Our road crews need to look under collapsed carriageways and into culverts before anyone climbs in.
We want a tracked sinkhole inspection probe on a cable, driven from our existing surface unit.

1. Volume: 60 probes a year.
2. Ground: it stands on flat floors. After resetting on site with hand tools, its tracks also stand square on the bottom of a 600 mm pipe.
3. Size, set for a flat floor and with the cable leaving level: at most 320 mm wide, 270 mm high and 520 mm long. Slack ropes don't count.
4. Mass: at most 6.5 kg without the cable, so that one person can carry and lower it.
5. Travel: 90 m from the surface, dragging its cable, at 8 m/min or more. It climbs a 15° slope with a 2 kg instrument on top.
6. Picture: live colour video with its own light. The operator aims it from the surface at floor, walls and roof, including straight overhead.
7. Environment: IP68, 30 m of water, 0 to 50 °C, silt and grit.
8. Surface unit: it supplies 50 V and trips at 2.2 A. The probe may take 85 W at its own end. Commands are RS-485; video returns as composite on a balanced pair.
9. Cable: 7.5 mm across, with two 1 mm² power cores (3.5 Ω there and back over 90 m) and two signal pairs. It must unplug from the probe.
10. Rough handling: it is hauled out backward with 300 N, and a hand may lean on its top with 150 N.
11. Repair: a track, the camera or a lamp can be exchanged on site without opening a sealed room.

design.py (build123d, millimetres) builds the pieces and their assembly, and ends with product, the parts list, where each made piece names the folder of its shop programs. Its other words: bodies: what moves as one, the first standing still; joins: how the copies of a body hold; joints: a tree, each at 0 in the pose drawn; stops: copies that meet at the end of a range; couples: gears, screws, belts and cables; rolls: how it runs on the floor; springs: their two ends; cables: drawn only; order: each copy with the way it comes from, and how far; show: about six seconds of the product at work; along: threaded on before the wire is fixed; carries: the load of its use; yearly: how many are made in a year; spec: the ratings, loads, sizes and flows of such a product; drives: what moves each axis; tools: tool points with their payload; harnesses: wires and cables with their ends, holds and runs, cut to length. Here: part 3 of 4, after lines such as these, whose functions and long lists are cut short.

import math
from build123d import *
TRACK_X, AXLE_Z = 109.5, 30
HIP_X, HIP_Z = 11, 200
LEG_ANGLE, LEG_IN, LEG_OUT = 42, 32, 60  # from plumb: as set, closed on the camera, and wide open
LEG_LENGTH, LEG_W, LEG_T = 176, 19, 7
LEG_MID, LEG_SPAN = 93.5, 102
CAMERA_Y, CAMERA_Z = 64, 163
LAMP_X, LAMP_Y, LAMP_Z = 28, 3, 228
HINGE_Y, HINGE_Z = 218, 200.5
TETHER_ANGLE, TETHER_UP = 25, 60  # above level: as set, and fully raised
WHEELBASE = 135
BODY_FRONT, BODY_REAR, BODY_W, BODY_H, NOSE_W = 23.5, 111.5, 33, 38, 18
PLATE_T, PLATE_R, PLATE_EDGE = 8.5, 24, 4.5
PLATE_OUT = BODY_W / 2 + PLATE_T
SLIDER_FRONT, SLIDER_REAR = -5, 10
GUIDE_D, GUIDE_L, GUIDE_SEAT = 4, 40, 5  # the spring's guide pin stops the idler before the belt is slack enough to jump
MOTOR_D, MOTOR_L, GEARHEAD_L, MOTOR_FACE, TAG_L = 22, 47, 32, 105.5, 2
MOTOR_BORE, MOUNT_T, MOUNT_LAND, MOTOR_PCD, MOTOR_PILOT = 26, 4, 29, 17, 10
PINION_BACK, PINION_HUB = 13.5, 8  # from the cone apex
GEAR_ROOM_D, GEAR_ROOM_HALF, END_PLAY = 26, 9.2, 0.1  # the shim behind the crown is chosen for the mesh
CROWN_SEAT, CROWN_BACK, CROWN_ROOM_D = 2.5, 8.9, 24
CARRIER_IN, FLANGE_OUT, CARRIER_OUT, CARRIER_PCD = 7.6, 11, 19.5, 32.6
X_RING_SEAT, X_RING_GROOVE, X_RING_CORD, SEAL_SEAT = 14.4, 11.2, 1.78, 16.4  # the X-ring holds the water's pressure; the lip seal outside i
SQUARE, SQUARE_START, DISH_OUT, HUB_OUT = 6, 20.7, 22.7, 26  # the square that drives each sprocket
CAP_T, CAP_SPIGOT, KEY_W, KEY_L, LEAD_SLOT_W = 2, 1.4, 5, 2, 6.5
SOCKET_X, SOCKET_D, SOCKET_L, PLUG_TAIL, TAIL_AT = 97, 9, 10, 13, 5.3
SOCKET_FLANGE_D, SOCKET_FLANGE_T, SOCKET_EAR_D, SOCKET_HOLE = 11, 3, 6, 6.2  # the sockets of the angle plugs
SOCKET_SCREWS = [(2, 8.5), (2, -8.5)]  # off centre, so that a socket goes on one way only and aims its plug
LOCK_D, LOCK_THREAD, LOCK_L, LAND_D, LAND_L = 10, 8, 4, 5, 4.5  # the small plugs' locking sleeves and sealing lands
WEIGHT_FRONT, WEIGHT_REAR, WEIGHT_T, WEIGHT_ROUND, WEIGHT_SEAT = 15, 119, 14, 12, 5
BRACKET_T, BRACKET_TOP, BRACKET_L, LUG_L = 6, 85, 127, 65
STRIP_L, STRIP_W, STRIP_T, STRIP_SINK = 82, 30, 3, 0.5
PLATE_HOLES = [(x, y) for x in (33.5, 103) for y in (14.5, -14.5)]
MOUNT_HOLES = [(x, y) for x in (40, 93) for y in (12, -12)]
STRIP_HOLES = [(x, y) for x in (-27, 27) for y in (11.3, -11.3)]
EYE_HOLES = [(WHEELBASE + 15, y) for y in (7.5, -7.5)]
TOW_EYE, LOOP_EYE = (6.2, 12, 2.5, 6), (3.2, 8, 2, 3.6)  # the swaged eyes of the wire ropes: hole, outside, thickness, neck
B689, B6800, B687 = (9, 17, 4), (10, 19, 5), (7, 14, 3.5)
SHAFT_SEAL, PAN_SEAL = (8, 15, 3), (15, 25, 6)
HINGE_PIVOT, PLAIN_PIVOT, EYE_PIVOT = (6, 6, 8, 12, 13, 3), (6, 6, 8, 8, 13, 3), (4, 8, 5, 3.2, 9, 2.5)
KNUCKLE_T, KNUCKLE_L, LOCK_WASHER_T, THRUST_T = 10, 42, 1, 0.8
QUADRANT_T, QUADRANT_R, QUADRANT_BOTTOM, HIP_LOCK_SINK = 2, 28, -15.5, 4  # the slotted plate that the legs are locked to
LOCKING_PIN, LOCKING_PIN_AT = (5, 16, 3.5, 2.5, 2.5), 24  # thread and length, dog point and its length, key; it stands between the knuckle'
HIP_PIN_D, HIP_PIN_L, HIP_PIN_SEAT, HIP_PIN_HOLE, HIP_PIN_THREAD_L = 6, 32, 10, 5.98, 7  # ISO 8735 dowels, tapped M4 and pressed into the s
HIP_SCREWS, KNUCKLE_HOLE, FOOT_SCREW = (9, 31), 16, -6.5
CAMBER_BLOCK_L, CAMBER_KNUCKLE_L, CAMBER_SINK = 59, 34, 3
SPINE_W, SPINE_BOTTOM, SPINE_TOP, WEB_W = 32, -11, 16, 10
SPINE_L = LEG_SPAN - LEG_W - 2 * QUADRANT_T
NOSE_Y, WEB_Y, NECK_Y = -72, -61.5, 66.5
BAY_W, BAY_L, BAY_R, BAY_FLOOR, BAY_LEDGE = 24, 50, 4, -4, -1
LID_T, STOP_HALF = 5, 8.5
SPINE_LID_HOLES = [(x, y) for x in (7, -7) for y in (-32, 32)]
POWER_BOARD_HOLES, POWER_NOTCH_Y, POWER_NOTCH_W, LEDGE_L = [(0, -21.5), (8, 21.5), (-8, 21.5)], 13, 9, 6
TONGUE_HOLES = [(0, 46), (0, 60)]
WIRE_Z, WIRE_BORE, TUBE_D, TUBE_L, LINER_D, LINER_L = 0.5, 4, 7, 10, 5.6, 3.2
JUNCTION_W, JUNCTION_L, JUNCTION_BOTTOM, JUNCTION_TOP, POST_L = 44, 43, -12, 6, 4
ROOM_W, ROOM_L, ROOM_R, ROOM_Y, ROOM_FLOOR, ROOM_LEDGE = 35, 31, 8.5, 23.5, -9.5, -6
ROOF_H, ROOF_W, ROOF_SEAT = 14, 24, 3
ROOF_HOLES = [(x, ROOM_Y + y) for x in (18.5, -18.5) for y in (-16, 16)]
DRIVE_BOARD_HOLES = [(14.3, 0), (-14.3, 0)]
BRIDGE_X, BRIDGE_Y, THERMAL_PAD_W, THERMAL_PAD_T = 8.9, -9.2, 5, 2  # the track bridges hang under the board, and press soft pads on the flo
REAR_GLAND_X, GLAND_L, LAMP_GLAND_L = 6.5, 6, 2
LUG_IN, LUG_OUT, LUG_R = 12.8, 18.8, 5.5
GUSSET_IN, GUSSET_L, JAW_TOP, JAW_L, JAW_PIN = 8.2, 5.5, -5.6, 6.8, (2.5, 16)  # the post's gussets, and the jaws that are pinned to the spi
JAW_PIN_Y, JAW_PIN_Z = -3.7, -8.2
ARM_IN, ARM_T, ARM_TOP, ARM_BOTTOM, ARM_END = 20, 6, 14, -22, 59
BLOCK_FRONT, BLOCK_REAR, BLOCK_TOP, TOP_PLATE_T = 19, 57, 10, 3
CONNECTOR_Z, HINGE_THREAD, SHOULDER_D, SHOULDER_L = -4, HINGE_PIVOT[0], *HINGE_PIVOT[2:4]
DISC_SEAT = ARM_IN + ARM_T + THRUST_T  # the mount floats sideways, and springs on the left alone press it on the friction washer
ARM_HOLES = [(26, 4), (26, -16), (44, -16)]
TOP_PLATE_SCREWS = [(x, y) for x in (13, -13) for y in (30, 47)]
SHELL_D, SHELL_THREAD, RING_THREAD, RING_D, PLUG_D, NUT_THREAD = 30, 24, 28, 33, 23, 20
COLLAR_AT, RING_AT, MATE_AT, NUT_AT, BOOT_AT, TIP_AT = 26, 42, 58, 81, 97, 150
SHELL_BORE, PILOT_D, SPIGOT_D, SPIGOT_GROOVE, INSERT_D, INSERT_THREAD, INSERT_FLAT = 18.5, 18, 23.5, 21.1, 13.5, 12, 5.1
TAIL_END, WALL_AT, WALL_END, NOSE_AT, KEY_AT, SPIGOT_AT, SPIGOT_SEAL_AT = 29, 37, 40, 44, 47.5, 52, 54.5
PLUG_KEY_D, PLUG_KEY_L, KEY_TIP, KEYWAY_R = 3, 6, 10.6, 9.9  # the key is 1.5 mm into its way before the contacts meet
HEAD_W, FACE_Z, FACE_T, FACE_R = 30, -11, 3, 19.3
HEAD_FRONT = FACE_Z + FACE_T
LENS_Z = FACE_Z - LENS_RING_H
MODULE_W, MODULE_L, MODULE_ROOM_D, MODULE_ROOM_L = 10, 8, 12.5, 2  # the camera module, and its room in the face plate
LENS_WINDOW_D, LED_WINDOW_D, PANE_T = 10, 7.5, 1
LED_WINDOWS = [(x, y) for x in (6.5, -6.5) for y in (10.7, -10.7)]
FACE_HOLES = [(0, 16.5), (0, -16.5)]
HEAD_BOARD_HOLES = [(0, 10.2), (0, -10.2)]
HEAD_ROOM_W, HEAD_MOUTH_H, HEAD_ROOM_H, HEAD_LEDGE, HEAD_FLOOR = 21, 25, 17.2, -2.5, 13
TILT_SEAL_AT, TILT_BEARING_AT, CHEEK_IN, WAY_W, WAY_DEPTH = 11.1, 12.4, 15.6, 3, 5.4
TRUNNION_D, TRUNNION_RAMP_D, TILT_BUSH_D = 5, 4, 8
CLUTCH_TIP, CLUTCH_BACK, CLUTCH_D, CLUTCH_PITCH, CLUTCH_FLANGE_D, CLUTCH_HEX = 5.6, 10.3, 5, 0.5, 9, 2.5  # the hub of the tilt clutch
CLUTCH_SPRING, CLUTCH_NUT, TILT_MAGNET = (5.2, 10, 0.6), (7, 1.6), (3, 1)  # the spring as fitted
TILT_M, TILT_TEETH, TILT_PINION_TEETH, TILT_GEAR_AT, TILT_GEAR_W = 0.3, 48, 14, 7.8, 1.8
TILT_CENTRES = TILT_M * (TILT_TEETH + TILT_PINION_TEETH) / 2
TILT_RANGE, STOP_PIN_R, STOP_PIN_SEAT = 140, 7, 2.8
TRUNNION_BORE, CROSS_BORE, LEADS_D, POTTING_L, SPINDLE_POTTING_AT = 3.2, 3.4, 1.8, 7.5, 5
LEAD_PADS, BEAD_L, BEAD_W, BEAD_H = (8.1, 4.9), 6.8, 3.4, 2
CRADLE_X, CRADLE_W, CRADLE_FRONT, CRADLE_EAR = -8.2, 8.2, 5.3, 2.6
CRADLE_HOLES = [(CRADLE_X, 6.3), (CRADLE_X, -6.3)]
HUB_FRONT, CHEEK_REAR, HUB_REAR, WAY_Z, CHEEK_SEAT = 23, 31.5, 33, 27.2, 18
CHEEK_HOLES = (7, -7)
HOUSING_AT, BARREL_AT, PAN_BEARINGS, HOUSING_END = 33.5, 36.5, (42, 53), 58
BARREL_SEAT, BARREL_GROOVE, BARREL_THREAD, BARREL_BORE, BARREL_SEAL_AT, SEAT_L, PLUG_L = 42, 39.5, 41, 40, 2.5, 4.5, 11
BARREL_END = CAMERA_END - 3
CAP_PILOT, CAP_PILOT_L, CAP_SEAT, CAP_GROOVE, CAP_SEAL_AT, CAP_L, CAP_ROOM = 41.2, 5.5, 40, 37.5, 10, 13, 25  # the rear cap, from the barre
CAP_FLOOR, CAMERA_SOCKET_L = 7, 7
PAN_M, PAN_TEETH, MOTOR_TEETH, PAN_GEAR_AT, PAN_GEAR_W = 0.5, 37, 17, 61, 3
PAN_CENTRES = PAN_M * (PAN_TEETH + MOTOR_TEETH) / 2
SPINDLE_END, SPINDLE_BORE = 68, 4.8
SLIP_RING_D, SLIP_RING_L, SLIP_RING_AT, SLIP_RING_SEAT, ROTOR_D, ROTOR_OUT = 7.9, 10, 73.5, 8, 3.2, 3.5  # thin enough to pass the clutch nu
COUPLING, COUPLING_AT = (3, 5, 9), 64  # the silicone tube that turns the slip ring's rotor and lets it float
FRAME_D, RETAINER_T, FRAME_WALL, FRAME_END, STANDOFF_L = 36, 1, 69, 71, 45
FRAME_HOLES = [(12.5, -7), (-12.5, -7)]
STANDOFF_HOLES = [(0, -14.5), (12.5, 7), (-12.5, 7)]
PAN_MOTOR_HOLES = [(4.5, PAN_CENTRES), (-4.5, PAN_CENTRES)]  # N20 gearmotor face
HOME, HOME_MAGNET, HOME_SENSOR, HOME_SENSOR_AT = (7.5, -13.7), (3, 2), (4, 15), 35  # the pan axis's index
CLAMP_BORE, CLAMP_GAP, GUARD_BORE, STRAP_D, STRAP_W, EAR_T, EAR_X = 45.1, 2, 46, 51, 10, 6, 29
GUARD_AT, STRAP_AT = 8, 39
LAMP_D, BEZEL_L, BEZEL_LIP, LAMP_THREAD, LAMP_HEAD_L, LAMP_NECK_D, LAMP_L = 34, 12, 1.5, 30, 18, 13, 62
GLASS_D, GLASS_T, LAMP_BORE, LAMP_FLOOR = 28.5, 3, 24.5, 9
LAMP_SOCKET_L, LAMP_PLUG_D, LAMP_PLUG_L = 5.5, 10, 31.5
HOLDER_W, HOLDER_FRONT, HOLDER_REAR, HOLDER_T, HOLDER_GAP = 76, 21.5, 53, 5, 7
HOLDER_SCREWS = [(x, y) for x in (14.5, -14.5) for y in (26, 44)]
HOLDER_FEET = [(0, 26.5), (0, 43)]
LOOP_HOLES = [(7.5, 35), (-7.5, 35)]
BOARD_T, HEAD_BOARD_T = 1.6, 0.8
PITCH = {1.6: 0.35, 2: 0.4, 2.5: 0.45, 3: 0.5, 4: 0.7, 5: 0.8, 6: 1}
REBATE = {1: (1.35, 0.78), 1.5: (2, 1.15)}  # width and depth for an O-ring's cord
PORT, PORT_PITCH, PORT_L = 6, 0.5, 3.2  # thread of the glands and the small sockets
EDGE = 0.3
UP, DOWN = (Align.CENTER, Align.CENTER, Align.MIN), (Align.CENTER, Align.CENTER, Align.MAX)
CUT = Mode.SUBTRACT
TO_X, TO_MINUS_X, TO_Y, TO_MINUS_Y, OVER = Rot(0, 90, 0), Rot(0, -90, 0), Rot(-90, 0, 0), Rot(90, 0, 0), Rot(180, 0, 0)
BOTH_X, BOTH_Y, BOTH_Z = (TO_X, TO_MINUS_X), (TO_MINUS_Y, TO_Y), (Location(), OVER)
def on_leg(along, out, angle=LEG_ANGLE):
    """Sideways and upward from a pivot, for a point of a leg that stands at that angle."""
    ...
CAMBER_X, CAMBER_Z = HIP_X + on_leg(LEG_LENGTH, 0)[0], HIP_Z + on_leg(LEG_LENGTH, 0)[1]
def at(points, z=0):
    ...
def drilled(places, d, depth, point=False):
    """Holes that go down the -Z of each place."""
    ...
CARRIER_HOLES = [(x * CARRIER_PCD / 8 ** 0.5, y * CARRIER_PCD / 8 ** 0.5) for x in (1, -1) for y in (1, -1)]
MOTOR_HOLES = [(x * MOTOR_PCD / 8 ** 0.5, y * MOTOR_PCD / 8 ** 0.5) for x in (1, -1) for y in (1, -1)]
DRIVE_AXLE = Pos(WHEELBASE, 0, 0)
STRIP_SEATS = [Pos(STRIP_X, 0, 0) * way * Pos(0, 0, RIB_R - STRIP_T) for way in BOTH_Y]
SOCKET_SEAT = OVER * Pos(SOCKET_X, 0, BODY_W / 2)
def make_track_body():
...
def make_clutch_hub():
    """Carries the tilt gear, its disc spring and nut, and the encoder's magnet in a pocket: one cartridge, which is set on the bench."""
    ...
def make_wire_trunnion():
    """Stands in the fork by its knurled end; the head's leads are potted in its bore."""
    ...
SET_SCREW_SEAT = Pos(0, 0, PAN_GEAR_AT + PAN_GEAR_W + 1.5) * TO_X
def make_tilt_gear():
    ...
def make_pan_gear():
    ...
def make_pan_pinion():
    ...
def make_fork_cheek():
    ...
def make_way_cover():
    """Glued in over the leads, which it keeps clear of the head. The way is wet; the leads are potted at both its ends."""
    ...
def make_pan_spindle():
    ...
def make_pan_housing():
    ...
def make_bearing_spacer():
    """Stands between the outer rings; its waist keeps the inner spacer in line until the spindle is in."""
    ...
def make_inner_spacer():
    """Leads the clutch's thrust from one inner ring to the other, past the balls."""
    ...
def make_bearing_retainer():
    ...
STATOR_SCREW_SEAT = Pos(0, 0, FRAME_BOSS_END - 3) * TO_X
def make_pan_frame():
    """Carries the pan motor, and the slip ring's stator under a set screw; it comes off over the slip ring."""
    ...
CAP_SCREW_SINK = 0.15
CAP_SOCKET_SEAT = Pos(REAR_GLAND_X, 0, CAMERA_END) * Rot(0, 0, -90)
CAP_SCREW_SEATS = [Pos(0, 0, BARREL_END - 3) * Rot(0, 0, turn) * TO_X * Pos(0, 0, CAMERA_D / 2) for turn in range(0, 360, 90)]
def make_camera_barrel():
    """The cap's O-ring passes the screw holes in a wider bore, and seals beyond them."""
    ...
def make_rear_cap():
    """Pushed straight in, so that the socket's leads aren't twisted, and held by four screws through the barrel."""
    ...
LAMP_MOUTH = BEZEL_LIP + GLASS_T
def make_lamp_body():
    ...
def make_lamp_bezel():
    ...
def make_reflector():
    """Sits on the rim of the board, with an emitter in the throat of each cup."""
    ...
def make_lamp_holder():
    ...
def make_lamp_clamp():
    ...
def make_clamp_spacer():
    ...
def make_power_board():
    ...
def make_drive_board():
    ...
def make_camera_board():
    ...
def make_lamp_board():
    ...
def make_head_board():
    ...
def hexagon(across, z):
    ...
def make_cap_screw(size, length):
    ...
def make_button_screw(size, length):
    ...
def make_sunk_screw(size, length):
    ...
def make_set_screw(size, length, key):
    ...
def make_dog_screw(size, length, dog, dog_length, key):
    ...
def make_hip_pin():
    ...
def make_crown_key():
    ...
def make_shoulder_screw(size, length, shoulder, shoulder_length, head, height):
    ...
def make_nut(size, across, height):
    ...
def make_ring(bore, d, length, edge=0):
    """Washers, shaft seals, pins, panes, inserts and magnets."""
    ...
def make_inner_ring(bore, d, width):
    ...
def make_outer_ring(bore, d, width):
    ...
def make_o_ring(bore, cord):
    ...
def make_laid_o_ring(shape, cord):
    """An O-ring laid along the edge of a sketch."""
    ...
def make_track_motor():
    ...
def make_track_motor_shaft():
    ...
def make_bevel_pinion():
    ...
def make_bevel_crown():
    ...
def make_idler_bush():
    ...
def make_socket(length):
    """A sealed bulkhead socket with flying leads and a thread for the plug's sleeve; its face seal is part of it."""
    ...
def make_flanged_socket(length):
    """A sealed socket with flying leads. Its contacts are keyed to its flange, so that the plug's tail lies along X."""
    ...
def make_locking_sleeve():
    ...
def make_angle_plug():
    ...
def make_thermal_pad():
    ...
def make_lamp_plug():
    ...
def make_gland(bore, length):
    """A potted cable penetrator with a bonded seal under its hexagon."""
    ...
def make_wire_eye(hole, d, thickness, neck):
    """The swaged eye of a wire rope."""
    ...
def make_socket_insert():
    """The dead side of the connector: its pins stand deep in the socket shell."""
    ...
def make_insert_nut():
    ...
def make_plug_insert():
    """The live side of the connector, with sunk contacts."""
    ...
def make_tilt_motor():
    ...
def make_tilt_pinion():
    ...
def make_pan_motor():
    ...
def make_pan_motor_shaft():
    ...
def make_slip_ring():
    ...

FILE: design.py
def make_camera_module():
    """A carrier with the sensor, its clock, regulators and video encoder; the focus drive; and the lens, drawn in for far sight."""
    with BuildPart() as module:
        Box(MODULE_W, MODULE_W, 2.5, align=DOWN)
        Box(8.5, 8.5, 6.4, align=DOWN)
        Cylinder(3.2, MODULE_L, align=DOWN)
        drilled([Pos(0, 0, -MODULE_L) * OVER], 3.6, 0.3, point=True)
    return module.part


def make_lead_bead():
    """Resin round the head's leads, which keeps their bending off the solder."""
    with BuildPart() as bead:
        with BuildSketch():
            SlotOverall(BEAD_L, BEAD_W, rotation=90)
            SlotOverall(BEAD_L - BEAD_W + LEADS_D, LEADS_D, rotation=90, mode=CUT)
        extrude(amount=BEAD_H)
    return bead.part


def make_standoff():
    with BuildPart() as standoff:
        extrude(hexagon(5, 0), STANDOFF_L)
        Cylinder(1.5, 6, align=DOWN)
        drilled([Pos(0, 0, STANDOFF_L)], 3, 8)
    return standoff.part


# Places. Of each pair the left one (+X) comes first.
MODULES = [Pos(TRACK_X, 0, AXLE_Z) * Plane.YZ.location, Pos(-TRACK_X, 0, AXLE_Z) * Rot(0, 180, 0) * Plane.YZ.location]
FACES = [module * face for module in MODULES for face in BOTH_Z]  # outer, inner
SPINE = Pos(0, LEG_MID, HIP_Z)
SIDES = [Pos(0, LEG_MID, 0) * Rot(0, 0, turn) for turn in (0, 180)]
HIPS = [side * Pos(HIP_X, 0, HIP_Z) * Rot(0, 90 - LEG_ANGLE, 0) for side in SIDES]
LEGS = [hip * Pos(0, way * y, 0) for hip, way in zip(HIPS, (1, -1)) for y in (-LEG_SPAN / 2, LEG_SPAN / 2)]  # front, rear
FEET = [hip * Pos(LEG_LENGTH, 0, 0) * end * Pos(0, CAMBER_BLOCK_L / 2, 0) for hip, way in zip(HIPS, (-1, 1)) for end in BOTH_Z[::way]]
HIP_SEATS = [SPINE * seat for seat in HIP_PIN_SEATS]
HIP_LOCKS = [SPINE * Pos(way * (HIP_X + on_leg(KNUCKLE_HOLE, 0)[0]), -SPINE_L / 2, on_leg(KNUCKLE_HOLE, 0)[1]) * TO_Y for way in (1, -1)]
LOCKING_HOLES = [SPINE * Pos(way * (HIP_X + on_leg(LOCKING_PIN_AT, 0)[0]), -SPINE_L / 2, on_leg(LOCKING_PIN_AT, 0)[1]) * TO_Y for way in (1, -1)]
JUNCTION = SPINE * Pos(0, NECK_Y, 0)
TETHER = Pos(0, HINGE_Y, HINGE_Z) * Rot(TETHER_ANGLE, 0, 0)
CONNECTOR = TETHER * Pos(0, BLOCK_REAR, CONNECTOR_Z) * TO_Y
CAMERA = Pos(0, CAMERA_Y, CAMERA_Z) * TO_Y
TILT_MOTOR = CAMERA * Pos(0, 0, TILT_CENTRES) * TO_MINUS_X
PAN_MOTOR = CAMERA * Pos(0, PAN_CENTRES, 0)
CAMERA_SOCKET = CAMERA * CAP_SOCKET_SEAT
CAMERA_PLUG = CAMERA_SOCKET * Pos(0, 0, CAMERA_SOCKET_L)
TRACK_SOCKETS = [module * SOCKET_SEAT for module in MODULES]
TRACK_PLUGS = [seat * Pos(0, 0, SOCKET_L) for seat in TRACK_SOCKETS]
DRIVE_BEARINGS = [face * Pos(WHEELBASE, 0, GEAR_ROOM_HALF - play) for face, play in zip(FACES, (0, END_PLAY) * 2)]
TOW_EYES = [module * OVER * Pos(*hole, PLATE_OUT) * Rot(0, 0, -way * 60) for module, hole, way in zip(MODULES, EYE_HOLES[::-1], (1, -1))]
LAMPS = [Pos(x, LAMP_Y, LAMP_Z) * TO_Y for x in (LAMP_X, -LAMP_X)]
LAMP_PLUGS = [lamp * Pos(0, 0, LAMP_L + LAMP_SOCKET_L) for lamp in LAMPS]
HOLDER = Pos(0, 0, LAMP_Z)
LOOP_EYES = [HOLDER * p * Rot(0, 0, 90) for p in at(LOOP_HOLES, -HOLDER_GAP / 2)]
LEG_FACE = KNUCKLE_T / 2 + LEG_T
WASHER_T, WAVE_GAP = 1.6, 0.5

if __name__ == "__main__":
    def placed(piece, places):
        return [place * piece for place in places]

    assembly = Compound(children=[
        SPINE * make_spine(),  # Spine-1
        SPINE * Pos(0, 0, SPINE_TOP) * make_spine_lid(),  # Spine lid-1
        SPINE * Pos(0, 0, SPINE_TOP - REBATE[1.5][1] / 2) * make_laid_o_ring(bay(0, 1), 1.5),  # Spine O-ring-1
        *placed(make_sunk_screw(3, 10), [SPINE * p for p in at(SPINE_LID_HOLES, SPINE_TOP + LID_T)]),  # Spine lid screw
        SPINE * Pos(0, 0, BAY_LEDGE) * make_power_board(),  # Power board-1
        *placed(make_cap_screw(2, 4), [SPINE * p for p in at(POWER_BOARD_HOLES, BAY_LEDGE + BOARD_T)]
                + [JUNCTION * Pos(0, ROOM_Y, 0) * p for p in at(DRIVE_BOARD_HOLES, ROOM_LEDGE + BOARD_T)]),  # Board screw
        *placed(make_gland(2.8, LAMP_GLAND_L), [SPINE * p for p in LAMP_GLAND_SEATS]),  # Lamp gland
        JUNCTION * Pos(0, 0, WIRE_Z) * TO_Y * make_wire_tube(),  # Wire tube-1
        *placed(make_o_ring(TUBE_D - 1.5, 1), [JUNCTION * Pos(0, y, WIRE_Z) * TO_Y for y in (-TUBE_L / 4, TUBE_L / 4)]),  # Tube O-ring
        JUNCTION * make_junction_housing(),  # Junction housing-1
        *placed(make_sunk_screw(5, 12), [SPINE * p for p in at(TONGUE_HOLES, SPINE_TOP + LID_T)]),  # Tongue screw
        JUNCTION * Pos(-JAW_PIN[1] / 2, JAW_PIN_Y, JAW_PIN_Z) * TO_X * make_ring(0.6 * JAW_PIN[0], *JAW_PIN, 0.15),  # Jaw pin-1
        *placed(make_thermal_pad(), [JUNCTION * Pos(way * BRIDGE_X, ROOM_Y + BRIDGE_Y, ROOM_FLOOR) for way in (1, -1)]),  # Thermal pad
        JUNCTION * Pos(0, ROOM_Y, ROOM_LEDGE) * make_drive_board(),  # Drive board-1
        JUNCTION * Pos(0, 0, JUNCTION_TOP) * make_junction_lid(),  # Junction lid-1
        JUNCTION * Pos(0, 0, JUNCTION_TOP - REBATE[1.5][1] / 2) * make_laid_o_ring(room(0, 1), 1.5),  # Junction O-ring-1
        *placed(make_cap_screw(2.5, 8), [JUNCTION * p for p in at(ROOF_HOLES, JUNCTION_TOP + ROOF_SEAT)]),  # Junction lid screw
        *placed(make_gland(4.2, GLAND_L), [JUNCTION * p for p in SIDE_GLAND_SEATS + REAR_GLAND_SEATS[:1]]),  # Lead gland
        JUNCTION * REAR_GLAND_SEATS[1] * make_gland(3.5, GLAND_L),  # Camera gland-1

        *placed(make_hip_knuckle(), LEGS),  # Hip knuckle
        SPINE * TO_MINUS_Y * Pos(0, 0, SPINE_L / 2) * make_hip_quadrant(),  # Hip quadrant-1
        *placed(make_hip_pin(), [seat * Pos(0, 0, HIP_PIN_L - HIP_PIN_SEAT) for seat in HIP_SEATS]),  # Hip pin
        *placed(make_ring(HIP_PIN_D + 0.2, 10, QUADRANT_T), HIP_SEATS[1::2]),  # Hip spacer
        *placed(make_ring(HIP_PIN_D + 0.2, 10, THRUST_T), [seat * Pos(0, 0, QUADRANT_T + LEG_W) for seat in HIP_SEATS]),  # Hip thrust washer
        *placed(make_ring(4.3, 9, THRUST_T), [seat * Pos(0, 0, HIP_PIN_L - HIP_PIN_SEAT) for seat in HIP_SEATS]),  # Hip pin washer
        *placed(make_button_screw(4, 6), [seat * Pos(0, 0, HIP_PIN_L - HIP_PIN_SEAT + THRUST_T) for seat in HIP_SEATS]),  # Hip pin screw
        *placed(make_cap_screw(4, 25), [lock * OVER * Pos(0, 0, QUADRANT_T + LEG_W - HIP_LOCK_SINK) for lock in HIP_LOCKS]),  # Hip lock screw
        *placed(make_ring(4.3, 8, LOCK_WASHER_T), HIP_LOCKS),  # Hip lock washer
        *placed(make_nut(4, 7, 5), [lock * Pos(0, 0, LOCK_WASHER_T) for lock in HIP_LOCKS]),  # Hip lock nut
        # Drawn backed out of the quadrant, so that the hips can turn
        *placed(make_dog_screw(*LOCKING_PIN), [hole * OVER * Pos(0, 0, QUADRANT_T + 0.2 + LOCKING_PIN[1]) for hole in LOCKING_HOLES]),  # Hip locking pin
        *placed(make_leg(), [leg * Pos(0, 0, KNUCKLE_T / 2) for leg in LEGS]),  # Leg
        *placed(make_ring(6.4, 12, WASHER_T), [leg * Pos(x, 0, LEG_FACE) for leg in LEGS for x in (*HIP_SCREWS, LEG_LENGTH + FOOT_SCREW)]),  # Leg washer
        *placed(make_cap_screw(6, 16), [leg * Pos(x, 0, LEG_FACE + WASHER_T) for leg in LEGS for x in HIP_SCREWS]),  # Leg screw
        *placed(make_button_screw(6, 16), [leg * Pos(LEG_LENGTH + FOOT_SCREW, 0, LEG_FACE + WASHER_T) for leg in LEGS]),  # Foot screw
        *placed(make_camber_knuckle(), [foot * Pos(0, LOCK_WASHER_T, 0) for foot in FEET]),  # Camber knuckle
        *placed(make_ring(4.3, 9, LOCK_WASHER_T), [foot * TO_Y for foot in FEET]),  # Camber lock washer
        *placed(make_cap_screw(4, 40), [foot * Pos(0, LOCK_WASHER_T + CAMBER_KNUCKLE_L - CAMBER_SINK, 0) * TO_Y for foot in FEET]),  # Camber screw
        *placed(make_camber_block(), [side * Pos(CAMBER_X, 0, CAMBER_Z) for side in SIDES]),  # Camber block
        MODULES[0] * Pos(0, 0, PLATE_OUT) * make_left_bracket(),  # Left bracket-1
        MODULES[1] * Pos(0, 0, PLATE_OUT) * make_right_bracket(),  # Right bracket-1
        *placed(make_button_screw(4, 12), [module * Pos(x, way * y, PLATE_OUT + BRACKET_T) for module, way in zip(MODULES, (1, -1)) for x, y in LUG_HOLES]),  # Lug screw
        *placed(make_sunk_screw(4, 12), [module * p for module in MODULES for p in at(MOUNT_HOLES, PLATE_OUT + BRACKET_T)]),  # Bracket screw

        *placed(make_track_body(), MODULES),  # Track body
        *placed(make_end_cap(), [module * Pos(BODY_FRONT, 0, 0) * TO_X for module in MODULES]),  # End cap
        *placed(make_o_ring(MOTOR_BORE + 0.5, 1), [module * Pos(BODY_FRONT + REBATE[1][1] / 2, 0, 0) * TO_X for module in MODULES]),  # Cap O-ring
        *placed(make_sunk_screw(2, 6), [module * Pos(BODY_FRONT, 0, 0) * TO_MINUS_X * p for module in MODULES for p in at(CARRIER_HOLES, CAP_T)]),  # End cap screw
        *placed(make_track_motor(), [module * Pos(MOTOR_FACE, 0, 0) * TO_X for module in MODULES]),  # Track motor
        *placed(make_track_motor_shaft(), [module * Pos(MOTOR_FACE, 0, 0) * TO_X * Rot(0, 0, 180) for module in MODULES]),  # Track motor shaft
        *placed(make_motor_mount(), [module * Pos(MOTOR_FACE, 0, 0) * TO_X for module in MODULES]),  # Motor mount
        *placed(make_cap_screw(2, 5), [module * Pos(MOTOR_FACE, 0, 0) * TO_X * p for module in MODULES for p in at(MOTOR_HOLES, MOUNT_T - 2.3)]),  # Motor screw
        *placed(make_bevel_pinion(), [module * DRIVE_AXLE * TO_MINUS_X for module in MODULES]),  # Bevel pinion
        *placed(make_inner_ring(*B687), [module * DRIVE_AXLE * TO_MINUS_X * Pos(0, 0, PINION_BACK) for module in MODULES]),  # Pinion bearing inner
        *placed(make_outer_ring(*B687), [module * DRIVE_AXLE * TO_MINUS_X * Pos(0, 0, PINION_BACK) for module in MODULES]),  # Pinion bearing outer
        *placed(make_bevel_crown(), [module * DRIVE_AXLE * Rot(0, 0, 90) for module in MODULES]),  # Bevel crown
        *placed(make_crown_key(), [module * DRIVE_AXLE * Rot(0, 0, 90) * CROWN_KEY_SEAT for module in MODULES]),  # Crown key
        *placed(make_ring(B689[0] + 0.1, 11.6, GEAR_ROOM_HALF - CROWN_BACK), [module * Pos(WHEELBASE, 0, CROWN_BACK) for module in MODULES]),  # Crown shim
        *placed(make_drive_shaft(), [module * DRIVE_AXLE * Rot(0, 0, 90) for module in MODULES]),  # Drive shaft
        *placed(make_seal_carrier(), [face * DRIVE_AXLE for face in FACES]),  # Seal carrier
        *placed(make_o_ring(GEAR_ROOM_D + 0.5, 1), [face * Pos(WHEELBASE, 0, (NOSE_W - REBATE[1][1]) / 2) for face in FACES]),  # Carrier O-ring
        *placed(make_sunk_screw(2, 6), [face * DRIVE_AXLE * p for face in FACES for p in at(CARRIER_HOLES, FLANGE_OUT)]),  # Carrier screw
        *placed(make_inner_ring(*B689), DRIVE_BEARINGS),  # Drive bearing inner
        *placed(make_outer_ring(*B689), DRIVE_BEARINGS),  # Drive bearing outer
        *placed(make_o_ring((SHAFT_SEAL[0] + X_RING_GROOVE) / 2 - X_RING_CORD, X_RING_CORD), [face * Pos(WHEELBASE, 0, (X_RING_SEAT + SEAL_SEAT) / 2) for face in FACES]),  # Shaft X-ring
        *placed(make_ring(*SHAFT_SEAL, EDGE), [face * Pos(WHEELBASE, 0, SEAL_SEAT) for face in FACES]),  # Shaft seal
        *placed(make_sprocket(), [face * DRIVE_AXLE for face in FACES]),  # Sprocket
        *placed(make_ring(3.2, 12, 1), [face * Pos(WHEELBASE, 0, HUB_OUT) for face in FACES]),  # Sprocket washer
        *placed(make_button_screw(3, 8), [face * Pos(WHEELBASE, 0, HUB_OUT + 1) for face in FACES]),  # Sprocket screw
        *placed(make_idler(), MODULES),  # Idler
        *placed(make_idler_axle(), MODULES),  # Idler axle
        *placed(make_idler_bush(), FACES),  # Idler bush
        *placed(make_slider(), [face * Pos(0, 0, BODY_W / 2 + 0.1) for face in FACES]),  # Slider
        *placed(make_ring(0.6 * GUIDE_D, GUIDE_D, GUIDE_L, 0.2), [face * Pos(SLIDER_REAR - GUIDE_SEAT, 0, PLATE_OUT - PLATE_T / 2 + 0.1) * TO_X for face in FACES]),  # Guide pin
        *placed(make_tension_spring(), [face * Pos(SLIDER_REAR, 0, PLATE_OUT - PLATE_T / 2 + 0.1) * TO_X for face in FACES]),  # Tension spring
        *placed(make_ring(3.2, 12, 1), [face * Pos(0, 0, PLATE_OUT + 0.1) for face in FACES]),  # Axle washer
        *placed(make_button_screw(3, 8), [face * Pos(0, 0, PLATE_OUT + 1.1) for face in FACES]),  # Axle screw
        *placed(make_wear_strip(), [module * seat for module in MODULES for seat in STRIP_SEATS]),  # Wear strip
        *placed(make_sunk_screw(2, 6), [module * seat * p for module in MODULES for seat in STRIP_SEATS for p in at(STRIP_HOLES, STRIP_T - STRIP_SINK)]),  # Strip screw
        *placed(make_track_belt(), MODULES),  # Track belt
        *placed(make_belt_cord(), MODULES),  # Belt cord
        *placed(make_side_plate(), [face * Pos(0, 0, BODY_W / 2) for face in FACES]),  # Side plate
        *placed(make_sunk_screw(3, 14), [face * p for face in FACES for p in at(PLATE_HOLES, PLATE_OUT)]),  # Plate screw
        *placed(make_flanged_socket(SOCKET_L), TRACK_SOCKETS),  # Track socket
        *placed(make_o_ring(PORT + 0.5, 1), [seat * Pos(0, 0, REBATE[1][1] / 2) for seat in (*TRACK_SOCKETS, CAMERA_SOCKET)]),  # Socket O-ring
        *placed(make_sunk_screw(2, 6), [seat * p for seat in (*TRACK_SOCKETS, CAMERA_SOCKET) for p in at(SOCKET_SCREWS, SOCKET_FLANGE_T)]),  # Socket screw
        *placed(make_angle_plug(), TRACK_PLUGS),  # Track plug
        *placed(make_locking_sleeve(), TRACK_PLUGS),  # Track plug sleeve
        *placed(make_ballast_weight(), [face * Pos(0, 0, PLATE_OUT) for face in FACES[1::2]]),  # Ballast weight
        *placed(make_cap_screw(4, 12), [face * p for face in FACES[1::2] for p in at(MOUNT_HOLES, PLATE_OUT + WEIGHT_SEAT)]),  # Weight screw
        *placed(make_wire_eye(*TOW_EYE), TOW_EYES),  # Towing eye
        *placed(make_shoulder_screw(*EYE_PIVOT), TOW_EYES),  # Eye pivot screw

        CAMERA * make_camera_saddle(),  # Camera saddle-1
        *placed(make_cap_screw(3, 8), [SPINE * p * Pos(0, 0, 3) for p in SADDLE_SEATS]),  # Saddle screw

        CAMERA * Pos(0, 0, GUARD_AT) * make_camera_guard(),  # Camera guard-1
        CAMERA * Pos(0, 0, STRAP_AT) * make_camera_strap(),  # Camera strap-1
        *placed(make_cap_screw(3, 14), [CAMERA * Pos(x, EAR_T + CLAMP_GAP / 2, z) * TO_Y for z in (GUARD_AT, STRAP_AT) for x in (EAR_X, -EAR_X)]),  # Strap screw
        CAMERA * make_head_shell(),  # Head shell-1
        CAMERA * Pos(0, 0, FACE_Z) * make_face_plate(),  # Face plate-1
        CAMERA * Pos(0, 0, HEAD_FRONT + REBATE[1][1] / 2) * make_laid_o_ring(head_seal(0, 0), 1),  # Face O-ring-1
        *placed(make_sunk_screw(2, 6), [CAMERA * p * OVER for p in at(FACE_HOLES, FACE_Z)]),  # Face screw
        CAMERA * Pos(0, 0, LENS_Z) * make_ring(0, LENS_WINDOW_D, PANE_T),  # Lens window-1
        *placed(make_ring(0, LED_WINDOW_D, PANE_T), [CAMERA * p for p in at(LED_WINDOWS, FACE_Z)]),  # LED window
        CAMERA * Pos(0, 0, HEAD_LEDGE - HEAD_BOARD_T) * make_head_board(),  # Head board-1
        CAMERA * Pos(*LEAD_PADS, HEAD_LEDGE) * make_lead_bead(),  # Lead bead-1
        CAMERA * Pos(0, 0, HEAD_LEDGE - HEAD_BOARD_T) * make_camera_module(),  # Camera module-1
        *placed(make_cap_screw(1.6, 4), [CAMERA * p * OVER for p in at(HEAD_BOARD_HOLES, HEAD_LEDGE - HEAD_BOARD_T)]),  # Head board screw
        CAMERA * make_motor_cradle(),  # Motor cradle-1
        *placed(make_cap_screw(2, 5), [CAMERA * p * OVER for p in at(CRADLE_HOLES, HEAD_FLOOR - CRADLE_EAR)]),  # Cradle screw
        TILT_MOTOR * make_tilt_motor(),  # Tilt motor-1
        TILT_MOTOR * Rot(0, 0, 180 / TILT_PINION_TEETH) * make_tilt_pinion(),  # Tilt pinion-1
        CAMERA * Pos(STOP_PIN_SEAT - HEAD_W / 2, 0, STOP_PIN_R) * TO_MINUS_X * make_ring(0, 2, 5, 0.2),  # Tilt stop pin-1
        *placed(make_o_ring(TRUNNION_D, 1), [CAMERA * way * Pos(0, 0, (TILT_SEAL_AT + TILT_BEARING_AT) / 2) for way in BOTH_X]),  # Tilt O-ring
        *placed(make_tilt_bush(), [CAMERA * way for way in BOTH_X]),  # Tilt bush
        CAMERA * TO_X * make_wire_trunnion(),  # Wire trunnion-1
        CAMERA * TO_X * Pos(0, 0, HEAD_ROOM_W / 2) * make_ring(LEADS_D, TRUNNION_BORE - 0.03, POTTING_L),  # Trunnion potting-1
        CAMERA * Pos(SPINDLE_POTTING_AT, 0, WAY_Z) * TO_X * make_ring(LEADS_D, CROSS_BORE - 0.03, POTTING_L),  # Spindle potting-1
        CAMERA * TO_MINUS_X * make_drive_trunnion(),  # Drive trunnion-1
        CAMERA * TO_MINUS_X * make_clutch_hub(),  # Clutch hub-1
        CAMERA * TO_MINUS_X * make_tilt_gear(),  # Tilt gear-1
        CAMERA * TO_MINUS_X * Pos(0, 0, TILT_GEAR_AT - CLUTCH_SPRING[2]) * make_ring(*CLUTCH_SPRING),  # Tilt clutch washer-1
        CAMERA * TO_MINUS_X * Pos(0, 0, CLUTCH_TIP) * make_nut(CLUTCH_D, *CLUTCH_NUT),  # Tilt clutch nut-1
        CAMERA * TO_MINUS_X * Pos(0, 0, CLUTCH_TIP) * make_ring(0, *TILT_MAGNET),  # Tilt encoder magnet-1
        *placed(make_fork_cheek(), [CAMERA * Rot(0, 0, turn) for turn in (0, 180)]),  # Fork cheek
        CAMERA * Pos(CHEEK_IN + 1.05, 0, 0) * TO_MINUS_X * make_way_cover(),  # Way cover-1
        *placed(make_cap_screw(2.5, 8), [CAMERA * Pos(0, y, WAY_Z) * way * Pos(0, 0, CHEEK_SEAT) for way in BOTH_X for y in CHEEK_HOLES]),  # Cheek screw
        CAMERA * make_pan_spindle(),  # Pan spindle-1
        CAMERA * Pos(*HOME, HUB_REAR - HOME_MAGNET[1] - 0.5) * make_ring(0, *HOME_MAGNET),  # Pan index magnet-1
        CAMERA * make_pan_housing(),  # Pan housing-1
        CAMERA * Pos(*HOME, HOME_SENSOR_AT) * make_ring(0, *HOME_SENSOR, 0.2),  # Pan index sensor-1
        CAMERA * Pos(0, 0, HOUSING_AT) * make_ring(*PAN_SEAL, EDGE),  # Pan seal-1
        *placed(make_inner_ring(*B6800), [CAMERA * Pos(0, 0, z) for z in PAN_BEARINGS]),  # Pan bearing inner
        *placed(make_outer_ring(*B6800), [CAMERA * Pos(0, 0, z) for z in PAN_BEARINGS]),  # Pan bearing outer
        CAMERA * make_bearing_spacer(),  # Bearing spacer-1
        CAMERA * make_inner_spacer(),  # Inner spacer-1
        CAMERA * Pos(0, 0, HOUSING_END) * make_bearing_retainer(),  # Bearing retainer-1
        CAMERA * Rot(0, 0, 90) * make_pan_gear(),  # Pan gear-1
        CAMERA * Pos(0, 0, PAN_GEAR_AT + PAN_GEAR_W) * make_ring(10.2, 15, WAVE_GAP),  # Pan clutch washer-1
        CAMERA * Pos(0, 0, PAN_GEAR_AT + PAN_GEAR_W + WAVE_GAP) * make_nut(10, 13, 2.5),  # Pan clutch nut-1
        CAMERA * make_pan_frame(),  # Pan frame-1
        *placed(make_cap_screw(3, 20), [CAMERA * p for p in at(FRAME_HOLES, FRAME_END)]),  # Frame screw
        PAN_MOTOR * Pos(0, 0, FRAME_END) * OVER * make_pan_motor(),  # Pan motor-1
        PAN_MOTOR * Pos(0, 0, FRAME_END) * Rot(0, 0, 90) * OVER * make_pan_motor_shaft(),  # Pan motor shaft-1
        *placed(make_cap_screw(1.6, 4), [CAMERA * p * OVER for p in at(PAN_MOTOR_HOLES, FRAME_WALL)]),  # Pan motor screw
        PAN_MOTOR * Rot(0, 0, 90) * make_pan_pinion(),  # Pan pinion-1
        PAN_MOTOR * Rot(0, 0, 90) * SET_SCREW_SEAT * Pos(0, 0, 4) * make_set_screw(2, 3, 0.9),  # Pinion set screw-1
        CAMERA * Pos(0, 0, SLIP_RING_AT) * make_slip_ring(),  # Slip ring-1
        CAMERA * Pos(0, 0, SLIP_RING_AT - ROTOR_OUT) * make_ring(0, ROTOR_D, ROTOR_OUT + SLIP_RING_L - 2.1),  # Slip ring rotor-1
        CAMERA * Pos(0, 0, COUPLING_AT) * make_ring(*COUPLING),  # Slip ring coupling-1
        CAMERA * STATOR_SCREW_SEAT * Pos(0, 0, SLIP_RING_D / 2 + 4) * make_set_screw(3, 4, 1.5),  # Stator set screw-1
        *placed(make_standoff(), [CAMERA * p for p in at(STANDOFF_HOLES, FRAME_END)]),  # Standoff
        CAMERA * Pos(0, 0, FRAME_END + STANDOFF_L) * make_camera_board(),  # Camera board-1
        *placed(make_button_screw(3, 8), [CAMERA * p for p in at(STANDOFF_HOLES, FRAME_END + STANDOFF_L + BOARD_T)]),  # Camera board screw
        CAMERA * make_camera_barrel(),  # Camera barrel-1
        CAMERA * Pos(0, 0, BARREL_AT + BARREL_SEAL_AT) * make_o_ring(BARREL_GROOVE, 1.5),  # Barrel O-ring-1
        CAMERA * make_rear_cap(),  # Rear cap-1
        CAMERA * Pos(0, 0, BARREL_END - CAP_SEAL_AT) * make_o_ring(CAP_GROOVE, 1.5),  # Rear cap O-ring-1
        *placed(make_sunk_screw(2, 6), [CAMERA * seat * Pos(0, 0, -CAP_SCREW_SINK) for seat in CAP_SCREW_SEATS]),  # Rear cap screw
        CAMERA_SOCKET * make_flanged_socket(CAMERA_SOCKET_L),  # Camera socket-1
        CAMERA_PLUG * make_angle_plug(),  # Camera plug-1
        CAMERA_PLUG * make_locking_sleeve(),  # Camera plug sleeve-1

        HOLDER * make_lamp_holder(),  # Lamp holder-1
        *placed(make_button_screw(4, 12), [HOLDER * p for p in at(HOLDER_FEET, -HOLDER_GAP / 2)]),  # Holder screw
        *placed(make_wire_eye(*LOOP_EYE), LOOP_EYES),  # Loop eye
        *placed(make_button_screw(3, 6), [eye * Pos(0, 0, LOOP_EYE[2]) for eye in LOOP_EYES]),  # Eye screw
        *placed(make_clamp_spacer(), [HOLDER * p for p in at(HOLDER_SCREWS, -HOLDER_GAP / 2)]),  # Clamp spacer
        HOLDER * make_lamp_clamp(),  # Lamp clamp-1
        *placed(make_cap_screw(3, 16), [HOLDER * p for p in at(HOLDER_SCREWS, HOLDER_GAP / 2 + HOLDER_T)]),  # Clamp screw
        *placed(make_lamp_body(), LAMPS),  # Lamp body
        *placed(make_lamp_bezel(), LAMPS),  # Lamp bezel
        *placed(make_ring(0, GLASS_D, GLASS_T, 0.2), [lamp * Pos(0, 0, BEZEL_LIP) for lamp in LAMPS]),  # Lamp window
        *placed(make_o_ring(LAMP_BORE + 0.5, 1), [lamp * Pos(0, 0, LAMP_MOUTH + REBATE[1][1] / 2) for lamp in LAMPS]),  # Lamp O-ring
        *placed(make_reflector(), LAMPS),  # Reflector
        *placed(make_lamp_board(), [lamp * Pos(0, 0, LAMP_FLOOR) * OVER for lamp in LAMPS]),  # Lamp board
        *placed(make_socket(LAMP_SOCKET_L), [lamp * Pos(0, 0, LAMP_L) for lamp in LAMPS]),  # Lamp socket
        *placed(make_lamp_plug(), LAMP_PLUGS),  # Lamp plug
        *placed(make_locking_sleeve(), LAMP_PLUGS),  # Lamp plug sleeve

        *placed(make_tether_arm(), [TETHER * Pos(way * (ARM_IN + ARM_T / 2), 0, 0) * Plane.YZ.location for way in (1, -1)]),  # Tether arm
        TETHER * TO_X * Pos(0, 0, LUG_OUT) * make_ring(SHOULDER_D + 0.2, 14, ARM_IN - LUG_OUT),  # Friction washer-1
        TETHER * TO_X * Pos(0, 0, ARM_IN + ARM_T) * make_ring(SHOULDER_D + 0.2, 16, THRUST_T),  # Hinge thrust washer-1
        TETHER * TO_X * Pos(0, 0, DISC_SEAT) * make_ring(SHOULDER_D + 0.2, 16, LUG_OUT + SHOULDER_L - DISC_SEAT),  # Hinge disc spring-1
        TETHER * TO_X * Pos(0, 0, LUG_OUT) * make_shoulder_screw(*HINGE_PIVOT),  # Hinge screw-1
        TETHER * TO_MINUS_X * Pos(0, 0, LUG_OUT) * make_shoulder_screw(*PLAIN_PIVOT),  # Hinge pivot screw-1
        TETHER * make_tether_block(),  # Tether block-1
        *placed(make_button_screw(3, 12), [TETHER * Pos(0, y, z) * way * Pos(0, 0, ARM_IN + ARM_T) for way in BOTH_X for y, z in ARM_HOLES]),  # Arm screw
        TETHER * Pos(0, 0, BLOCK_TOP) * make_perforated_plate(),  # Perforated plate-1
        *placed(make_sunk_screw(3, 8), [TETHER * p for p in at(TOP_PLATE_SCREWS, BLOCK_TOP + TOP_PLATE_T)]),  # Top plate screw
        CONNECTOR * make_socket_shell(),  # Socket shell-1
        CONNECTOR * make_socket_insert(),  # Socket insert-1
        CONNECTOR * Pos(0, 0, WALL_END) * make_insert_nut(),  # Insert nut-1
        CONNECTOR * Pos(0, 0, SPIGOT_SEAL_AT) * make_o_ring(SPIGOT_GROOVE - 0.1, 1.5),  # Connector O-ring-1
        CONNECTOR * make_lock_collar(),  # Lock collar-1
        CONNECTOR * make_coupling_ring(),  # Coupling ring-1
        CONNECTOR * make_plug_shell(),  # Plug shell-1
        CONNECTOR * make_plug_insert(),  # Plug insert-1
        CONNECTOR * KEY_SEAT * OVER * make_ring(0, PLUG_KEY_D, PLUG_KEY_L, EDGE),  # Plug key-1
        CONNECTOR * make_boot_nut(),  # Boot nut-1
        CONNECTOR * make_tether_boot(),  # Tether boot-1
    ])


# Pieces
ALUMINIUM, STAINLESS, BRASS = "aluminium 6061-T6", "stainless steel 316", "brass C360"
GREY, DARK, BLACK, SILVER = "#77766f anodised", "#3d3c37 anodised", "#18181a anodised", "aluminium"


def thread(male, d, pitch, start, end, x=0, y=0):
    return {"male": male, "d": d, "pitch": pitch, "from": [x, y, start], "to": [x, y, end]}


def made(material, finish, *names):
    return {name: {"folder": name.lower().replace(" ", "_"), "material": material, "finish": finish} for name in names}


def standard(size, *names):
    return {name: {"bought": size, "material": "stainless steel 316", "finish": "stainless steel"} for name in names}


def locked(size, *names):
    return standard(size + " thread lock", *names)


def unit(title, material, finish, grams, *threads):
    return {"bought": title, "material": material, "finish": finish, "grams": grams, **({"threads": list(threads)} if threads else {})}


def seal(title):
    return {"bought": title, "material": "rubber NBR", "finish": "black rubber"}


def pivot(grams, size, length, shoulder, shoulder_length, *head):
    return unit(f"low head shoulder screw {shoulder}x{shoulder_length} M{size}, thread lock", STAINLESS, "stainless steel", grams, thread(True, size, PITCH[size], 0, -length))


def bulkhead(title, finish, grams, length):
    return unit(f"underwater bulkhead socket M6, {title}, with seal and leads", STAINLESS, finish, grams, PORT_THREAD, thread(True, LOCK_THREAD, 0.75, length, length - LOCK_L))


def flanged(title, grams, length):
    return unit(f"underwater flange socket, keyed, {title}, with leads", STAINLESS, "stainless steel", grams, thread(True, LOCK_THREAD, 0.75, length, length - LOCK_L))


def ball_bearing(title, name):
    """Hardened and greased; each runs dry behind its seals."""
    return dict.fromkeys((f"{name} bearing inner", f"{name} bearing outer"), {"bought": title, "material": "bearing steel 100Cr6", "finish": "steel"})


def sleeved(name, title, finish, grams):
    title += ", with captive threaded locking sleeve"
    return {name: unit(title, "PA6", finish, grams), f"{name} sleeve": unit(title, "acetal (POM)", finish, 0.3, thread(False, LOCK_THREAD, 0.75, 0.5 - LOCK_L, 0.5))}


PORT_THREAD, GLAND_THREAD = thread(True, PORT, PORT_PITCH, 0, -PORT_L), thread(True, PORT, PORT_PITCH, 0, -4)
TRACK_MOTOR = "DC gear motor 22 mm, long frame with graphite brushes, 24 V 20 W, 6600 rpm, suppressed, planetary 53:1, 1.1 N m, 1.5 N m for short times"
TILT_GEARMOTOR = "flat DC gear motor 15 x 12 mm, 5 V 0.4 W, suppressed, spur 324:1, 0.03 N m, 0.05 N m for short times, with pinion m0.3 z14"
PAN_GEARMOTOR = "DC gear motor N20, 5 V 1 W, suppressed, 1000:1, 0.15 N m, with magnetic encoder"
SLIP_RING = "capsule slip ring 7.9 mm, 4 circuits 1 A, gold contacts"
PIECES = {
    **made(ALUMINIUM, GREY, "Spine", "Junction housing", "Hip knuckle", "Leg", "Camber knuckle", "Camber block", "Left bracket", "Right bracket",
           "Camera guard", "Camera strap", "Face plate", "Lamp holder", "Lamp clamp"),
    **made(ALUMINIUM, DARK, "Track body", "End cap", "Seal carrier", "Side plate", "Tether arm", "Tether block", "Perforated plate", "Socket shell"),
    **made(ALUMINIUM, BLACK, "Head shell", "Fork cheek", "Way cover", "Lamp body", "Lamp bezel", "Lock collar", "Plug shell", "Sprocket", "Clamp spacer"),
    **made(ALUMINIUM, SILVER, "Spine lid", "Junction lid", "Camera saddle", "Motor mount", "Motor cradle", "Pan housing", "Bearing spacer", "Inner spacer",
           "Bearing retainer", "Pan frame", "Camera barrel", "Rear cap"),
    **made(ALUMINIUM, "polished aluminium", "Reflector"),
    **made(STAINLESS, "stainless steel", "Drive shaft", "Idler axle", "Ballast weight", "Wire trunnion", "Drive trunnion", "Pan spindle", "Hip quadrant",
           "Coupling ring", "Boot nut", "Clutch hub"),
    **made("stainless steel 304", "stainless steel", "Tension spring"),
    **made(BRASS, "nickel", "Slider", "Idler"),
    **made(BRASS, "brass", "Tilt gear", "Pan gear", "Pan pinion"),
    **made("acetal (POM)", "black plastic", "Tilt bush", "Wire tube"),
    **made("HDPE", "black plastic", "Wear strip"),
    **made("rubber CR", "black rubber", "Track belt", "Tether boot"),
    **made("FR4", "green", "Power board", "Drive board", "Camera board", "Head board", "Lamp board"),
    **locked("ISO4762 M1.6x4", "Head board screw", "Pan motor screw"),
    **locked("ISO4762 M2x5", "Cradle screw", "Motor screw"),
    **locked("ISO4762 M2x4", "Board screw"),
    **locked("ISO4762 M2.5x8", "Junction lid screw", "Cheek screw"),
    **locked("ISO4762 M3x8", "Saddle screw"),
    **locked("ISO4762 M3x14", "Strap screw"),  # 0.3 N m
    **locked("ISO4762 M3x16", "Clamp screw"),  # 1 N m, onto the spacers
    **standard("ISO4762 M3x20", "Frame screw"),
    **locked("ISO4762 M4x12", "Weight screw"),
    **standard("ISO4762 M4x25", "Hip lock screw"),  # 2.6 N m
    **standard("ISO10511 M4", "Hip lock nut"),
    **locked("ISO4762 M4x40", "Camber screw"),  # 2.6 N m; a nylon patch, as it is slackened for each change of stance
    **standard("ISO4762 M6x16", "Leg screw"),
    **locked("ISO7380 M3x6", "Eye screw"),
    **locked("ISO7380 M3x8", "Sprocket screw", "Axle screw", "Camera board screw"),
    **locked("ISO7380 M3x12", "Arm screw"),
    **locked("ISO7380 M4x6", "Hip pin screw"),
    **locked("ISO7380 M4x12", "Lug screw", "Holder screw"),
    **standard("ISO7380 M6x16", "Foot screw"),
    **locked("ISO10642 M2x6", "Carrier screw", "Strip screw", "Face screw", "End cap screw", "Rear cap screw", "Socket screw"),
    **standard("ISO10642 M3x8", "Top plate screw"),
    **standard("ISO10642 M3x10", "Spine lid screw"),
    **locked("ISO10642 M3x14", "Plate screw"),
    **locked("ISO10642 M4x12", "Bracket screw"),
    **locked("ISO10642 M5x12", "Tongue screw"),
    **locked("ISO4026 M2x3", "Pinion set screw"),
    **locked("ISO4026 M3x4", "Stator set screw"),  # finger tight
    **standard("ISO7089 M6", "Leg washer"),
    **standard("ISO7089 M4", "Hip pin washer"),
    **standard("ISO2338 2x5", "Tilt stop pin"),
    **standard("ISO2338 3x6", "Plug key"),
    **standard("slotted spring pin ISO8752 2.5x16", "Jaw pin"),
    **standard("slotted spring pin ISO8752 4x40", "Guide pin"),
    **ball_bearing("ball bearing 689, open, 9x17x4", "Drive"),
    **ball_bearing("BEARING 6800", "Pan"),
    **ball_bearing("ball bearing 687, open, 7x14x3.5", "Pinion"),  # static rating 510 N, against 404 N at the peak torque
    **standard("large washer 3.2x12x1", "Sprocket washer", "Axle washer"),
    **standard("shim washer 9x11.6x0.3", "Crown shim"),
    **standard("thick washer 6.2x10x2", "Hip spacer"),
    **standard("hardened ribbed lock washer M4 4.3x8x1", "Hip lock washer"),
    **standard("hardened ribbed lock washer M4 4.3x9x1", "Camber lock washer"),
    **standard("wave spring washer 10.2x15, free height 1.2, 90 N", "Pan clutch washer"),
    **standard("disc springs 16x8.2x0.9, four in series, free height 5", "Hinge disc spring"),  # 900 N; drawn as one ring
    **standard("shim washer 8.2x16x0.8", "Hinge thrust washer"),
    **standard("disc spring washer 10x5.2x0.4, free height 0.7", "Tilt clutch washer"),  # 100 N; drawn flat
    "Tilt clutch nut": unit("panel nut M5x0.5, thread lock", STAINLESS, "stainless steel", 0.3, thread(False, CLUTCH_D, CLUTCH_PITCH, 0, CLUTCH_NUT[1])),
    "Hip pin": unit("hardened dowel pin ISO8735 6x32, tapped M4", "stainless steel 420", "stainless steel", 6.2, thread(False, 4, PITCH[4], 0, -HIP_PIN_THREAD_L)),
    "Hip locking pin": unit("hexagon socket set screw with dog point ISO4028 M5x16, thread lock", STAINLESS, "stainless steel", 2,
                            thread(True, LOCKING_PIN[0], PITCH[LOCKING_PIN[0]], 0, LOCKING_PIN[3] - LOCKING_PIN[1])),  # a nylon patch, as it is turned for each change of stance
    "Crown key": unit("parallel key DIN6885 A 3x3x6", "steel C45", "steel", 0.4),
    "Friction washer": unit("fibre friction washer 8.2x14x1.2", "phenolic laminate", "black plastic", 0.2),
    "Hip thrust washer": unit("polymer thrust washer 6.2x10x0.8", "acetal (POM)", "black plastic", 0.1),
    "Idler bush": unit("flanged polymer plain bearing 8x10x10, flange 15x1, for running under water", "PBT-GF30", "black plastic", 0.6),
    "Hinge screw": pivot(9, *HINGE_PIVOT), "Hinge pivot screw": pivot(7.4, *PLAIN_PIVOT), "Eye pivot screw": pivot(2.4, *EYE_PIVOT),
    "Pan clutch nut": unit("panel nut M10x0.75, thread lock", STAINLESS, "stainless steel", 1.4, thread(False, 10, 0.75, 0, 2.5)),
    "Standoff": unit("hexagon spacer M3x45, male and female", BRASS, "nickel", 9, thread(True, 3, 0.5, 0, -6), thread(False, 3, 0.5, STANDOFF_L, STANDOFF_L - 8)),
    "Tilt encoder magnet": {"bought": "MAGNET 3x1"},  # magnetised across its diameter; the controller learns its angle on the tilt stops
    "Pan index magnet": {"bought": "MAGNET 3x2"},
    "Pan index sensor": unit("Hall switch in a 4 x 15 mm barrel, 5 V 5 mA, open drain, with leads", "PA6", "black plastic", 0.6),
    **dict.fromkeys(("Trunnion potting", "Spindle potting", "Lead bead"), {"bought": "two-part silicone potting resin", "material": "silicone", "finish": "black rubber"}),
    "Cap O-ring": seal("ORING 26.5x1"), "Carrier O-ring": seal("ORING 26.5x1"), "Tube O-ring": seal("ORING 5.5x1"), "Tilt O-ring": seal("ORING 5x1"),
    "Barrel O-ring": seal("ORING 39.5x1.5"), "Rear cap O-ring": seal("ORING 37.5x1.5"), "Lamp O-ring": seal("ORING 25x1"), "Connector O-ring": seal("ORING 21x1.5"),
    "Socket O-ring": seal("ORING 6.5x1"),
    "Spine O-ring": seal("NBR O-ring cord 1.5, 45 bore"), "Junction O-ring": seal("NBR O-ring cord 1.5, 38 bore"), "Face O-ring": seal("NBR O-ring cord 1, 30 bore"),
    "Shaft X-ring": seal("rotary X-ring 8.2x1.78 NBR 80, greased"),
    "Shaft seal": seal("lip shaft seal 8x15x3 NBR"), "Pan seal": seal("pressure shaft seal 15x25x6 NBR, short stiff lip and dust lip, 10 bar"),
    "Track motor": unit(TRACK_MOTOR, "steel", "steel", 165, *[thread(False, 2, 0.4, 0, -5, x, y) for x, y in MOTOR_HOLES]),
    "Track motor shaft": unit(TRACK_MOTOR, "steel", "steel", 2),
    "Bevel pinion": unit("straight bevel pinion m0.8 z15 of a stock 2:1 pair, hardened, ground hub 7, D bore 4", "steel", "steel", 4.5),
    "Bevel crown": unit("straight bevel gear m0.8 z30 of a stock 2:1 pair, hardened, plain back, bore 9 H7 with keyway 3", "steel", "steel", 13),
    "Tilt motor": unit(TILT_GEARMOTOR, "steel", "steel", 7), "Tilt pinion": unit(TILT_GEARMOTOR, "steel", "steel", 0.4),
    "Pan motor": unit(PAN_GEARMOTOR, "steel", "steel", 12, *[thread(False, 1.6, 0.35, 0, -3, x) for x, y in PAN_MOTOR_HOLES]),
    "Pan motor shaft": unit(PAN_GEARMOTOR, "steel", "steel", 0.7),
    "Slip ring": unit(SLIP_RING, "PA6", "black plastic", 1.5), "Slip ring rotor": unit(SLIP_RING, "PA6", "black plastic", 0.4),
    "Thermal pad": unit("soft thermal gap pad 5x5x2, 6 W/mK, adhesive on one side", "silicone", "grey rubber", 0.15),
    "Slip ring coupling": unit("silicone tube 3x5, 9 long", "silicone", "black rubber", 0.15),
    "Camera module": unit("colour CMOS camera module 10x10x8, 1/4 inch, with clock, regulators and PAL encoder, 3.6 mm lens with focus drive, 5 V 0.5 W", "PC", "black plastic", 1.5),
    "Lens window": unit("sapphire window 10x1", "glass", "clear", 0.3), "LED window": unit("sapphire window 7.5x1", "glass", "clear", 0.2),
    "Lamp window": unit("toughened glass window 28.5x3", "glass", "clear", 4.8),
    "Track socket": flanged("2 pins 3 A", 6, SOCKET_L),
    "Lamp socket": bulkhead("short, 2 pins 3 A", "blackened steel", 2, LAMP_SOCKET_L),
    "Camera socket": flanged("short, 6 pins 1 A", 4.5, CAMERA_SOCKET_L),
    **sleeved("Track plug", "moulded underwater angle plug, 2 contacts 3 A", "black plastic", 2),
    **sleeved("Camera plug", "moulded underwater angle plug, 6 contacts 1 A", "black plastic", 2),
    **sleeved("Lamp plug", "moulded underwater plug, 2 contacts 3 A", "#333336 plastic", 4),
    "Lead gland": unit("cable gland M6 with seal, potted, for 4.2 mm", STAINLESS, "stainless steel", 2, GLAND_THREAD),
    "Camera gland": unit("cable gland M6 with seal, potted, for 3.5 mm", STAINLESS, "stainless steel", 2, GLAND_THREAD),
    "Lamp gland": unit("low cable gland M6 with seal, potted, for 2.8 mm", STAINLESS, "stainless steel", 1.5, GLAND_THREAD),
    "Socket insert": unit("sealed rear-mounted contact insert M12x1 with flat and face seal, 6 pins 5 A, with moulded tail", "PBT-GF30", "black plastic", 5,
                          thread(True, INSERT_THREAD, 1, NOSE_AT - 0.5, WALL_AT)),
    "Insert nut": unit("slotted ring nut M12x1, thread lock", STAINLESS, "stainless steel", 2.3, thread(False, INSERT_THREAD, 1, 0, 3)),
    "Plug insert": unit("sealed contact insert 13.5 mm, 6 sunk sockets 5 A", "PBT-GF30", "black plastic", 4),
    "Belt cord": unit("endless woven aramid band 420x30x0.3, dipped for bonding", "aramid webbing", "black rubber", 4),
    "Towing eye": unit("swaged eye for 2 mm wire rope, 6 mm pin", STAINLESS, "blackened steel", 3.3),  # it rides loose on its shoulder, so that grit falls through
    "Loop eye": unit("swaged eye for 2 mm wire rope, 3 mm pin", STAINLESS, "blackened steel", 1.8),
}
for name, threads in {
    "Clutch hub": [thread(True, CLUTCH_D, CLUTCH_PITCH, CLUTCH_TIP, TILT_GEAR_AT)],
    "Pan spindle": [thread(True, B6800[0], 0.75, SPINDLE_END, PAN_GEAR_AT + PAN_GEAR_W)],
    "Pan housing": [thread(True, BARREL_THREAD, 1, BARREL_AT + SEAT_L + 2, BARREL_AT + PLUG_L)],
    "Camera barrel": [thread(False, BARREL_THREAD, 1, BARREL_AT + SEAT_L, BARREL_AT + PLUG_L)],
    "Lamp body": [thread(True, LAMP_THREAD, 1, BEZEL_L - 1.6, LAMP_MOUTH)],
    "Lamp bezel": [thread(False, LAMP_THREAD, 1, BEZEL_L, LAMP_MOUTH + 1)],
    "Tether block": [{"male": False, "d": SHELL_THREAD, "pitch": 1.5, "from": [0, BLOCK_REAR, CONNECTOR_Z], "to": [0, BLOCK_REAR - 13, CONNECTOR_Z]}],
    "Socket shell": [thread(True, SHELL_THREAD, 1.5, -3, -10), thread(True, RING_THREAD, 1, COLLAR_AT + 2, MATE_AT)],
    "Lock collar": [thread(False, RING_THREAD, 1, COLLAR_AT + 0.5, RING_AT)],
    "Coupling ring": [thread(False, RING_THREAD, 1, RING_AT, MATE_AT)],
    "Plug shell": [thread(True, NUT_THREAD, 1, NUT_AT + 2, BOOT_AT - 6)],
    "Boot nut": [thread(False, NUT_THREAD, 1, NUT_AT, BOOT_AT - 6)],
}.items():
    PIECES[name]["threads"] = threads

# Mechanism and order of assembly
LEFT, RIGHT, FRONT, REAR, ABOVE, BELOW = [1, 0, 0], [-1, 0, 0], [0, -1, 0], [0, 1, 0], [0, 0, 1], [0, 0, -1]


def point(place, x=0, y=0, z=0):
    return list((place * Pos(x, y, z)).position)


def heading(place, x=0, y=0, z=0):
    return list((place * Pos(x, y, z)).position - place.position)


def copies(piece, count=1, batch=0):
    """The names of one batch of a piece's copies."""
    return [f"{piece}-{batch * count + k + 1}" for k in range(count)]


def batch(number, counts):
    return [name for piece, count in counts.items() for name in copies(piece, count, number)]


def put(names, way=None, travel=30):
    return {"put": [names] if isinstance(names, str) else names, **({"from": way, "travel": travel} if way else {})}
